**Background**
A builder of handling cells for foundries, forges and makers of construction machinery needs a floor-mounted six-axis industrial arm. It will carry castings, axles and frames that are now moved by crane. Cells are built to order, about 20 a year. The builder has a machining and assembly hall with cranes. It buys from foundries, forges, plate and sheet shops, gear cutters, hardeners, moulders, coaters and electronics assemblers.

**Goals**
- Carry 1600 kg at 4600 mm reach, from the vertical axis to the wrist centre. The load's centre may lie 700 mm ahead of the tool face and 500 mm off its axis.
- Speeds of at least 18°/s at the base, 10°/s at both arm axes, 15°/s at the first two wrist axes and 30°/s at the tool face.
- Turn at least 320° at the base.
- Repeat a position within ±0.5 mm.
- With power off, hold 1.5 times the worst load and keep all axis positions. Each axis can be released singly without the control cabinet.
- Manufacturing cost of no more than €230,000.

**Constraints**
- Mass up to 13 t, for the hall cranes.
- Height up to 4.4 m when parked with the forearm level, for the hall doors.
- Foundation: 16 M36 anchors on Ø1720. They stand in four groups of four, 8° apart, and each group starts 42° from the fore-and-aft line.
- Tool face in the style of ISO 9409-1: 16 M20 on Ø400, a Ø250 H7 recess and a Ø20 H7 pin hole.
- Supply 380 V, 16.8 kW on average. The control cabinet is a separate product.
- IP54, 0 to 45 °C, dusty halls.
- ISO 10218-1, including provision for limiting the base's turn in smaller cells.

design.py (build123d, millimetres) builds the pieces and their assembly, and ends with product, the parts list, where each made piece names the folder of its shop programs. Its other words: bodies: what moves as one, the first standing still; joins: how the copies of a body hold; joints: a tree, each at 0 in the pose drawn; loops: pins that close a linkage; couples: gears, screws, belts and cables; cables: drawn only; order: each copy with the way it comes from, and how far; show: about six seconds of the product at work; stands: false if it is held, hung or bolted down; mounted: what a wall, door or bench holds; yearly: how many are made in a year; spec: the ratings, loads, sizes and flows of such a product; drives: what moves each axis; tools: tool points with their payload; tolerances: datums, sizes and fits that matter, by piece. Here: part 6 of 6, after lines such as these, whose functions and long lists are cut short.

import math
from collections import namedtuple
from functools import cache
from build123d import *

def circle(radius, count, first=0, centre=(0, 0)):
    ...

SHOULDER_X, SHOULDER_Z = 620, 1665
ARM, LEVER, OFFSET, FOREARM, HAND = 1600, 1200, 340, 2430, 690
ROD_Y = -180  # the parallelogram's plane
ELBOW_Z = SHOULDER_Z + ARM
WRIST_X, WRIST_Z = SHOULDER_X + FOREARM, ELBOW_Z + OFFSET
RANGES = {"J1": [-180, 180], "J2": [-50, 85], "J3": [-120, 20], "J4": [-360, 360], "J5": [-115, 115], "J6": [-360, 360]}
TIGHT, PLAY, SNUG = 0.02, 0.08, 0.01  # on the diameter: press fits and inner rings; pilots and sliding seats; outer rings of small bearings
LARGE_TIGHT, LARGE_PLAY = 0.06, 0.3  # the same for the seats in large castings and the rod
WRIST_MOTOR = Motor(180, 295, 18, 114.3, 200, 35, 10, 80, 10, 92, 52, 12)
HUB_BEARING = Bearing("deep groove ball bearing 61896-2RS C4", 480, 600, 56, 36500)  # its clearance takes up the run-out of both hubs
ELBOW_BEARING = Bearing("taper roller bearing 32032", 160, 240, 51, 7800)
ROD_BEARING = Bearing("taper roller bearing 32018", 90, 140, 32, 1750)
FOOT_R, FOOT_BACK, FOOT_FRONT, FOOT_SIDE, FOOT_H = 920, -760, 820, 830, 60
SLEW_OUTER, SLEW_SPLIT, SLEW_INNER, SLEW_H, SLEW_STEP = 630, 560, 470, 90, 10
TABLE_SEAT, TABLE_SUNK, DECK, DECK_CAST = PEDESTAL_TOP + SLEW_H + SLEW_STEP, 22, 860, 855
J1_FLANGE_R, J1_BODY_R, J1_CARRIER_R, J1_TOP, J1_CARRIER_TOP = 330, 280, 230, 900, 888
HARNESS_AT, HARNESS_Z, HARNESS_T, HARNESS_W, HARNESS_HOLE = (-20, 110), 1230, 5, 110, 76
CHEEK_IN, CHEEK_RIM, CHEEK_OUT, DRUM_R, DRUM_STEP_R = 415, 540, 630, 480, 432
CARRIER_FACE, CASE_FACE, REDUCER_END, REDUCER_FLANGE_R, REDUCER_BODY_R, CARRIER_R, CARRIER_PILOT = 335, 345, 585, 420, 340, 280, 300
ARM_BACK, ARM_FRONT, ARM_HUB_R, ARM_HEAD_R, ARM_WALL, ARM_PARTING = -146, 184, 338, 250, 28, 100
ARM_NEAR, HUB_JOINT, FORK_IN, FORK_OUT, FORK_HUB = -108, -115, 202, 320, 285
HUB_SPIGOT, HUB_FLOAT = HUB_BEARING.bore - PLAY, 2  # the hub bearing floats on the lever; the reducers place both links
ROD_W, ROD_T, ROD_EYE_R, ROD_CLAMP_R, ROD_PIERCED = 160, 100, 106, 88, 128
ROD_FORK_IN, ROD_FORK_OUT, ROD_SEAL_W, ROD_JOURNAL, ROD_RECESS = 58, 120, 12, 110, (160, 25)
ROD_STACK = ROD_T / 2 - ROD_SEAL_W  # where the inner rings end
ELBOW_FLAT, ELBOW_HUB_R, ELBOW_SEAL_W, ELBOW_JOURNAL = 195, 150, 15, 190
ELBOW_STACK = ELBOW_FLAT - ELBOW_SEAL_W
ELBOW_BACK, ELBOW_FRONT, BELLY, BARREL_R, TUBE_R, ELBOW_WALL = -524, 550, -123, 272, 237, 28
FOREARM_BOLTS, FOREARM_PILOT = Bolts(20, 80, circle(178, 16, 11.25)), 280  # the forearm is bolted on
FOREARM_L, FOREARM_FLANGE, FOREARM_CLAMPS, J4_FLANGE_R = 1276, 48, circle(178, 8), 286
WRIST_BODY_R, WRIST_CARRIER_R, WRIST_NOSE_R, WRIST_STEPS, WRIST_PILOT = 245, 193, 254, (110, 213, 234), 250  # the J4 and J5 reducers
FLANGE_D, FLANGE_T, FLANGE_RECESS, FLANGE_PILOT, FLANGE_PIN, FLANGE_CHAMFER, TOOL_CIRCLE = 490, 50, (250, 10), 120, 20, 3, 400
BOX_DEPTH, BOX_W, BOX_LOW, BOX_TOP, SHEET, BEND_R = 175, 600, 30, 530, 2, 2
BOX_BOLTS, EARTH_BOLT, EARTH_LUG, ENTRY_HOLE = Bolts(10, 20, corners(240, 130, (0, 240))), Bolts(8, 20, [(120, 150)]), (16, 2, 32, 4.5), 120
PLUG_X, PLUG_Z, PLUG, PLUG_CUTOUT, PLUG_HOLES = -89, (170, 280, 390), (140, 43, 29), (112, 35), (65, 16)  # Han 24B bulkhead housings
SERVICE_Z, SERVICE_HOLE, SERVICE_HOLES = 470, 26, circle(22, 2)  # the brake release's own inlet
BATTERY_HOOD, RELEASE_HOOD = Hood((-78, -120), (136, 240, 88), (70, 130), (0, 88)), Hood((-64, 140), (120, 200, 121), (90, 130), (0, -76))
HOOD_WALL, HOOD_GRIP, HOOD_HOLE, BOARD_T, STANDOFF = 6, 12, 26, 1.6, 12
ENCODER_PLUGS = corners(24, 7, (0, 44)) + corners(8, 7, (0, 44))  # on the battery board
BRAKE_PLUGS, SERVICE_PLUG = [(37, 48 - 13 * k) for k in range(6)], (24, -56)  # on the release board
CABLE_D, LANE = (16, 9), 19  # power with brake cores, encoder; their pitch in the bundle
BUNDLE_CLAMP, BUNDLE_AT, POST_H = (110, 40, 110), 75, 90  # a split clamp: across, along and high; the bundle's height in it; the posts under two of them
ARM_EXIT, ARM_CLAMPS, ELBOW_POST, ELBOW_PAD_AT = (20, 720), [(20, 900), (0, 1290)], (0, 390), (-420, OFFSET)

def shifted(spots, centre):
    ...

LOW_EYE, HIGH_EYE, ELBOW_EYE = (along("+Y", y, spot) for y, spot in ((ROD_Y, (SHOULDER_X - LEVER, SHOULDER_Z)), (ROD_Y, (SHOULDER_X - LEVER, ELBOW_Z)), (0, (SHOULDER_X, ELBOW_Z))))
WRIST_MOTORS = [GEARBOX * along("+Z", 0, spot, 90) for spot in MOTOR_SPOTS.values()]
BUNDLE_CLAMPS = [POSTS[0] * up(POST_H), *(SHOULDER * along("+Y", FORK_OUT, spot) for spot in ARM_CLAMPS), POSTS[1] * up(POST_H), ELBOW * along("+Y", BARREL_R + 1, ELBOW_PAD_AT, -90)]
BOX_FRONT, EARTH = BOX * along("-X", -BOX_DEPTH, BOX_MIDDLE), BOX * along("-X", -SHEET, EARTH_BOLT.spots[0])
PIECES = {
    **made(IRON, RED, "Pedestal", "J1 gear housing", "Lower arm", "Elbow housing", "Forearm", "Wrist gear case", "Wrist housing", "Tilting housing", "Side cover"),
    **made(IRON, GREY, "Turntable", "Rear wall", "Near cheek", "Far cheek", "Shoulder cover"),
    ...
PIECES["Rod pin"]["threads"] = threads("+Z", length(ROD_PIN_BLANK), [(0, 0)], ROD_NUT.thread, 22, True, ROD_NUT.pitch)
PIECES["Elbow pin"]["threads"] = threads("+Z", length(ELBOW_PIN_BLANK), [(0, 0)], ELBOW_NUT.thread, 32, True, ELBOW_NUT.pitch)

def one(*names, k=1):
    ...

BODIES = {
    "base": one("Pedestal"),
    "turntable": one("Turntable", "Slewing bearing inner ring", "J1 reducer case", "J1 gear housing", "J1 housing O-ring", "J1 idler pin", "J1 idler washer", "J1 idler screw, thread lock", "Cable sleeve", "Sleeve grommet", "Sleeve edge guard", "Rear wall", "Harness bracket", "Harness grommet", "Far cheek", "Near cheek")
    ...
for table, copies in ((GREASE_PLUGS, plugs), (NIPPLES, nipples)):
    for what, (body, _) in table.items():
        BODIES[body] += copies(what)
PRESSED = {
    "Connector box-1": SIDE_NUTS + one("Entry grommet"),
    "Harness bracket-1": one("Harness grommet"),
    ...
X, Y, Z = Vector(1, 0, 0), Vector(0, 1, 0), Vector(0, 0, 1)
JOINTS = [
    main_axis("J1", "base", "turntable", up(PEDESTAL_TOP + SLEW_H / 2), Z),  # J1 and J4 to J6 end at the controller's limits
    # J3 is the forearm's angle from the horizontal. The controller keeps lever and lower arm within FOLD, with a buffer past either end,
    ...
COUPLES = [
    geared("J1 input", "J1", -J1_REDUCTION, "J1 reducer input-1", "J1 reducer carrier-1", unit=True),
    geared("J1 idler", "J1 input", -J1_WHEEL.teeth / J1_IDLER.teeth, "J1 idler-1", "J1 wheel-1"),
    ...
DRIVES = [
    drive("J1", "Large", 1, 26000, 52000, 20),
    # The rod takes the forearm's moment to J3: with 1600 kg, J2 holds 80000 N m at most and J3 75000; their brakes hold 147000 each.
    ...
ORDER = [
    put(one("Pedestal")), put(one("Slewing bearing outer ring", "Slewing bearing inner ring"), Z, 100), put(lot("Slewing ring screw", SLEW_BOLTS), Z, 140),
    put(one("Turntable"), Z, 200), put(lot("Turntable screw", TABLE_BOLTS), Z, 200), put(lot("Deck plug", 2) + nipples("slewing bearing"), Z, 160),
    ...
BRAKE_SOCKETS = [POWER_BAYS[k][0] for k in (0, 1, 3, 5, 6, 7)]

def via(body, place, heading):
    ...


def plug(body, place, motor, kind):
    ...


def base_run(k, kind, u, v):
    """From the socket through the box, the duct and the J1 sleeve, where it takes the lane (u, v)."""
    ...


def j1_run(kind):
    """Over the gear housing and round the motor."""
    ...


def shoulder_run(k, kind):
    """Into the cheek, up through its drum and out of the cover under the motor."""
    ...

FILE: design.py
def wrist_run(k, kind):
    """Through the bracket to the clamp on the J2 axis, out of the arm's far wall, and from clamp to clamp over the elbow's axis to the motor."""
    u, v = LANE * (0.5 - kind), LANE * (0, -1, 1)[k]
    arm, elbow = (lambda x, y, z, origin=origin: (SHOULDER_X + x, y, origin + z) for origin in (SHOULDER_Z, ELBOW_Z))

    def clamped(body, n):
        heading, middle = Plane(BUNDLE_CLAMPS[n]).x_dir.cross(Y), (BUNDLE_CLAMPS[n] * Pos(u, 0, BUNDLE_AT)).position + Y * v
        return [via(body, middle + heading * (end * BUNDLE_CLAMP[1] / 2), heading) for end in (-1, 1)]

    end, (exit_x, exit_z), inside = plug("forearm", WRIST_MOTORS[k], WRIST_MOTOR, kind), ARM_EXIT, CARRIER_FACE - 8 - POST_H - BUNDLE_AT
    (x, y, z), bend, wide = end[1], 3.6 * CABLE_D[kind], 63 + 25 * kind
    to_motor = (
        [((x + 150, 325, z - 70 - 20 * kind), (-1, -0.35, 0.5))],
        [(elbow(-680 - 30 * kind, 329 - 20 * kind, 215 - 25 * kind), (-1, 0, -1)), ((x, y + bend + 100, z - bend - 160), -Y), ((x, y + bend, z - bend - 60), Z), ((x, y + bend, z - bend), Z)],
        [((x + wide, y + wide, z), -X)])[k]
    return base_run(5 + k, kind, -0.5 - kind, 0.5 + v / LANE) + [
        *(via("turntable", (HARNESS_AT[0] + u, HARNESS_AT[1] + v, HARNESS_Z + high), Z) for high in (-HARNESS_T - 3, 3)), *clamped("lower arm", 0),
        via("lower arm", arm(exit_x + u, inside + v, exit_z - (FORK_OUT - ARM_WALL - 3 - inside)), Z), *(via("lower arm", arm(exit_x + u, FORK_OUT + out, exit_z - v), Y) for out in (-ARM_WALL - 3, 3)),
        via("lower arm", arm(exit_x + u, FORK_OUT + BUNDLE_AT + v, exit_z + BUNDLE_AT - 3), Z), *clamped("lower arm", 1), *clamped("lower arm", 2), *clamped("forearm", 3),
        via("forearm", elbow(ELBOW_POST[0] - 110, ELBOW_FLAT + POST_H + BUNDLE_AT + v, ELBOW_POST[1] + 130 + u), -X), *clamped("forearm", 4), *(via("forearm", *stop) for stop in to_motor), end]


def board_leads(hood, sockets, plugs):
    """From the sockets at those heights, side by side through the box's cover, and down onto each plug of a board."""
    leads, top, origin = [], BOX_TOP + 40, (FOOT_BACK + hood.at[0], hood.at[1])
    for lane, high, (u, v) in zip(circle(5.5, len(plugs)), sockets, shifted(plugs, origin)):
        x, y = shifted(shifted([lane], hood.way), origin)[0]
        leads.append([
            via("base", (FOOT_BACK + PLUG_X + lane[0], BOX_W / 2 - 18, high - lane[1]), -Y), via("base", (x, y, BOX_TOP - 30), Z), via("base", (x, y, top), Z),
            via("base", ((x + u) / 2, (y + v) / 2, top + math.dist((x, y), (u, v)) / 2), (u - x, v - y, 0)), via("base", (u, v, top), -Z), via("base", (u, v, BOX_TOP + STANDOFF + BOARD_T), -Z)])
    return leads


RUNS = [(CABLE_D[kind], run) for kind in (0, 1) for run in (j1_run(kind), *(shoulder_run(k, kind) for k in range(1, 5)), *(wrist_run(k, kind) for k in range(3)))]
LEADS = [(4, run) for run in board_leads(RELEASE_HOOD, [PLUG_Z[socket] + 8 for socket in BRAKE_SOCKETS] + [SERVICE_Z], [*BRAKE_PLUGS, SERVICE_PLUG])]
LEADS += [(3, run) for run in board_leads(BATTERY_HOOD, [PLUG_Z[2] + 8] * len(ENCODER_PLUGS), ENCODER_PLUGS)]
EARTH_LEAD = [via("base", (FOOT_BACK + PLUG_X + 45, BOX_W / 2 - 18, PLUG_Z[0]), -Y), via("base", (EARTH * Pos(EARTH_LUG[2], 0, EARTH_LUG[3] + 0.5)).position, -Y)]


def seats(datums, *features):
    """Seats of (place on the axis, diameter, band, and the zone of its position if it has one) that are held closer than the rest."""
    return {"general": "ISO 2768-mK", "datums": datums, "features": [{"at": list(at), "d": d, "size": band, "ra": 1.6} | ({"position": zone[0]} if zone else {}) for at, d, band, *zone in features]}


def rod_bores(x):
    return [((x, ROD_Y + side * (ROD_FORK_IN + 18), 0), ROD_JOURNAL, "H7", 0.1) for side in (-1, 1)]


def journal(d, z, *more):
    return seats([[d / 2, 0, z]], ((0, 0, z), d, "h6"), *more)


TOLERANCES = {
    # The largest seats are too large for a boring head: they are milled, gauged and passed over again. The programs hold one finish pass
    "Turntable": seats([[SLEW_INNER + 60, 0, TABLE_SEAT], [SLEW_INNER - PLAY / 2, 0, TABLE_SEAT - 4]], ((0, 0, TABLE_SEAT - 4), 2 * SLEW_INNER - PLAY, "h7"), ((0, 0, DECK - 20), 2 * J1_BODY_R, "H7", 0.1)),
    **{name: seats([[0, REDUCER_FLANGE_R - 10, CHEEK_IN], [REDUCER_BODY_R, 0, CHEEK_IN + 20]], ((0, 0, CHEEK_IN + 20), 2 * REDUCER_BODY_R, "H7")) for name in ("Near cheek", "Far cheek")},
    "Lower arm": seats(
        [[CARRIER_R - 30, CARRIER_FACE, 0], [CARRIER_PILOT / 2, CARRIER_FACE - 6, 0]], ((0, HUB_JOINT + 28, 0), HUB_BEARING.outer - LARGE_TIGHT, "JS7", 0.25), ((0, CARRIER_FACE - 6, 0), CARRIER_PILOT, "H8"),
        *(((0, side * (FORK_IN + 40), ARM), ELBOW_JOURNAL, "H7", 0.1) for side in (-1, 1))),
    "Lever": seats([[CARRIER_R - 30, -CARRIER_FACE, 0], [CARRIER_PILOT / 2, 6 - CARRIER_FACE, 0]], ((0, HUB_JOINT + 28, 0), HUB_SPIGOT, "js7", 0.2), ((0, 6 - CARRIER_FACE, 0), CARRIER_PILOT, "H8"), *rod_bores(-LEVER)),
    "Elbow housing": seats(
        [[ELBOW_FRONT, TUBE_R - 20, OFFSET], [ELBOW_FRONT - 6, FOREARM_PILOT / 2, OFFSET]], *(((0, side * (ELBOW_STACK - 25), 0), ELBOW_BEARING.outer - LARGE_TIGHT, "JS7") for side in (-1, 1)),
        ((ELBOW_FRONT - 6, 0, OFFSET), FOREARM_PILOT, "H8"), *rod_bores(-LEVER)),
    "Forearm": seats([[0, TUBE_R - 20, 0], [-4, (FOREARM_PILOT - PLAY) / 2, 0]], ((-4, 0, 0), FOREARM_PILOT - PLAY, "h8"), ((FOREARM_L - 20, 0, 0), 2 * WRIST_BODY_R, "H8")),
    "Rod": seats([[ARM / 2, 0, -ROD_T / 2]], *(((x, 0, side * (ROD_STACK - 16)), ROD_BEARING.outer - LARGE_TIGHT, "JS7") for x in (0, ARM) for side in (-1, 1))),
    "Rod pin": journal(ROD_JOURNAL - PLAY, 50),
    "Rod sleeve": journal(ROD_JOURNAL - PLAY, 30),
    "Elbow pin": journal(ELBOW_JOURNAL - PLAY, 70),
    "Elbow sleeve": journal(ELBOW_JOURNAL - PLAY, 50),
    # The pin holes of the cheeks' feet are reamed through both pieces from above, once the shoulder turns freely. The programs ream each piece alone
    "together": [["Turntable", "Near cheek"], ["Turntable", "Far cheek"]],
}

# The gear chambers are filled with grease through their plugs; the slewing bearing and the pivots of elbow and rod have nipples.
# Flanges without an O-ring, and the J1 idler's pin, get anaerobic sealant; the faces of the reducers' carriers are degreased. Grease and sealant are not drawn
# Cap screws in metal are class 12.9, tightened to 130 N m (M12), 320 (M16), 630 (M20) and 1100 (M24).
product = {
    "name": "Six-axis heavy payload industrial robot arm",
    "yearly": 20,
    "pieces": PIECES,
    "bodies": BODIES,
    "joins": [[piece, seat, "press"] for seat, pieces in PRESSED.items() for piece in pieces] + [["Side idler circlip-1", "Side idler-1", "snap"], ["Box shell-1", "Connector box-1", "weld"]],  # the box is TIG welded tight along its corners
    "joints": JOINTS,
    "loops": [{"between": ["rod", "forearm"], "at": list(HIGH_EYE.position), "axis": list(Y)}],
    "couples": COUPLES,
    "drives": DRIVES,
    "tools": [{"on": "Tool flange-1", "at": [WRIST_X + HAND, 0, WRIST_Z], "payload_kg": 1600}],
    # Supply. The cabinet (3 x 380 V, 16.8 kW mean), with its fuses and main switch, is left out; its cables end at the three keyed sockets of the base.
    # - Motors: a 400 V drive channel each, 24 A rated and 58 A peak for the five large ones, 26 A and 65 A for the wrist's three; power cables of 4 x 6 mm2
    #   with earth and a screened brake pair. J2 and J3 have the lower socket, J1 and the wrist the middle one: four Han C modules (3 x 40 A) and one Han EE (8 x 16 A) in each.
    # - Brakes: 24 V, 9.5 A in all, from the cabinet's six brake outputs through those pairs. The brake release board has a lead to one pair of each axis, behind its socket, through a diode.
    #   It is dead in use: only a 24 V, 10 A supply on the service socket feeds it, and a brake lifts only while the enable button and that axis's button are both held.
    # - Encoders and winding sensors: 5 V, 0.3 A each, from the drives' encoder inputs; upper socket, encoder cables.
    #   The battery board gives them 3.4 V, 50 uA each, from two 3.6 V cells while the cabinet is off.
    # - Earth: a 16 mm2 lead from the lower socket to a screw of its own in the pedestal; each motor's frame has the earth core of its cable,
    #   which earths the casting that it is bolted to; the box's cover is earthed through its countersunk screws.
    # - The stop buttons on cabinet and pendant open two channels, which take the torque off all drives and let the brakes close.
    # The wrist's six cables are a harness of their own, with in-line plugs under the bracket, and lie in split clamps and grommets, so that it is changed as one.
    # The others are threaded from the motors' ends and get their contacts at the sockets. The plugs are not drawn
    "cables": [{"d": d, "finish": "black rubber", "through": run} for d, run in RUNS + LEADS] + [{"d": 7, "finish": "#7ab800 plastic", "through": EARTH_LEAD}],
    "order": ORDER,
    "tolerances": TOLERANCES,
    "show": [
        {"move": {"J1": -45, "J2": 40, "J3": -25, "J5": -65}, "seconds": 1.6},
        {"move": {"J2": -15, "J3": 0, "J5": -90, "J6": -180}, "seconds": 1.2},
        {"move": {"J1": 45, "J2": 35, "J3": -5, "J4": 90, "J5": 45, "J6": 180}, "seconds": 2},
        {"move": {name: 0 for name in RANGES}, "seconds": 1.6}],
    "stands": False,
    "mounted": one("Pedestal"),
    "spec": {"size": [None, None, 3939], "grams": 11620000, "volts": 380, "watts": 16800, "ip": 54, "celsius": [0, 45], "mates": [["Tool flange-1", f"PCD {TOOL_CIRCLE}"]]},
}
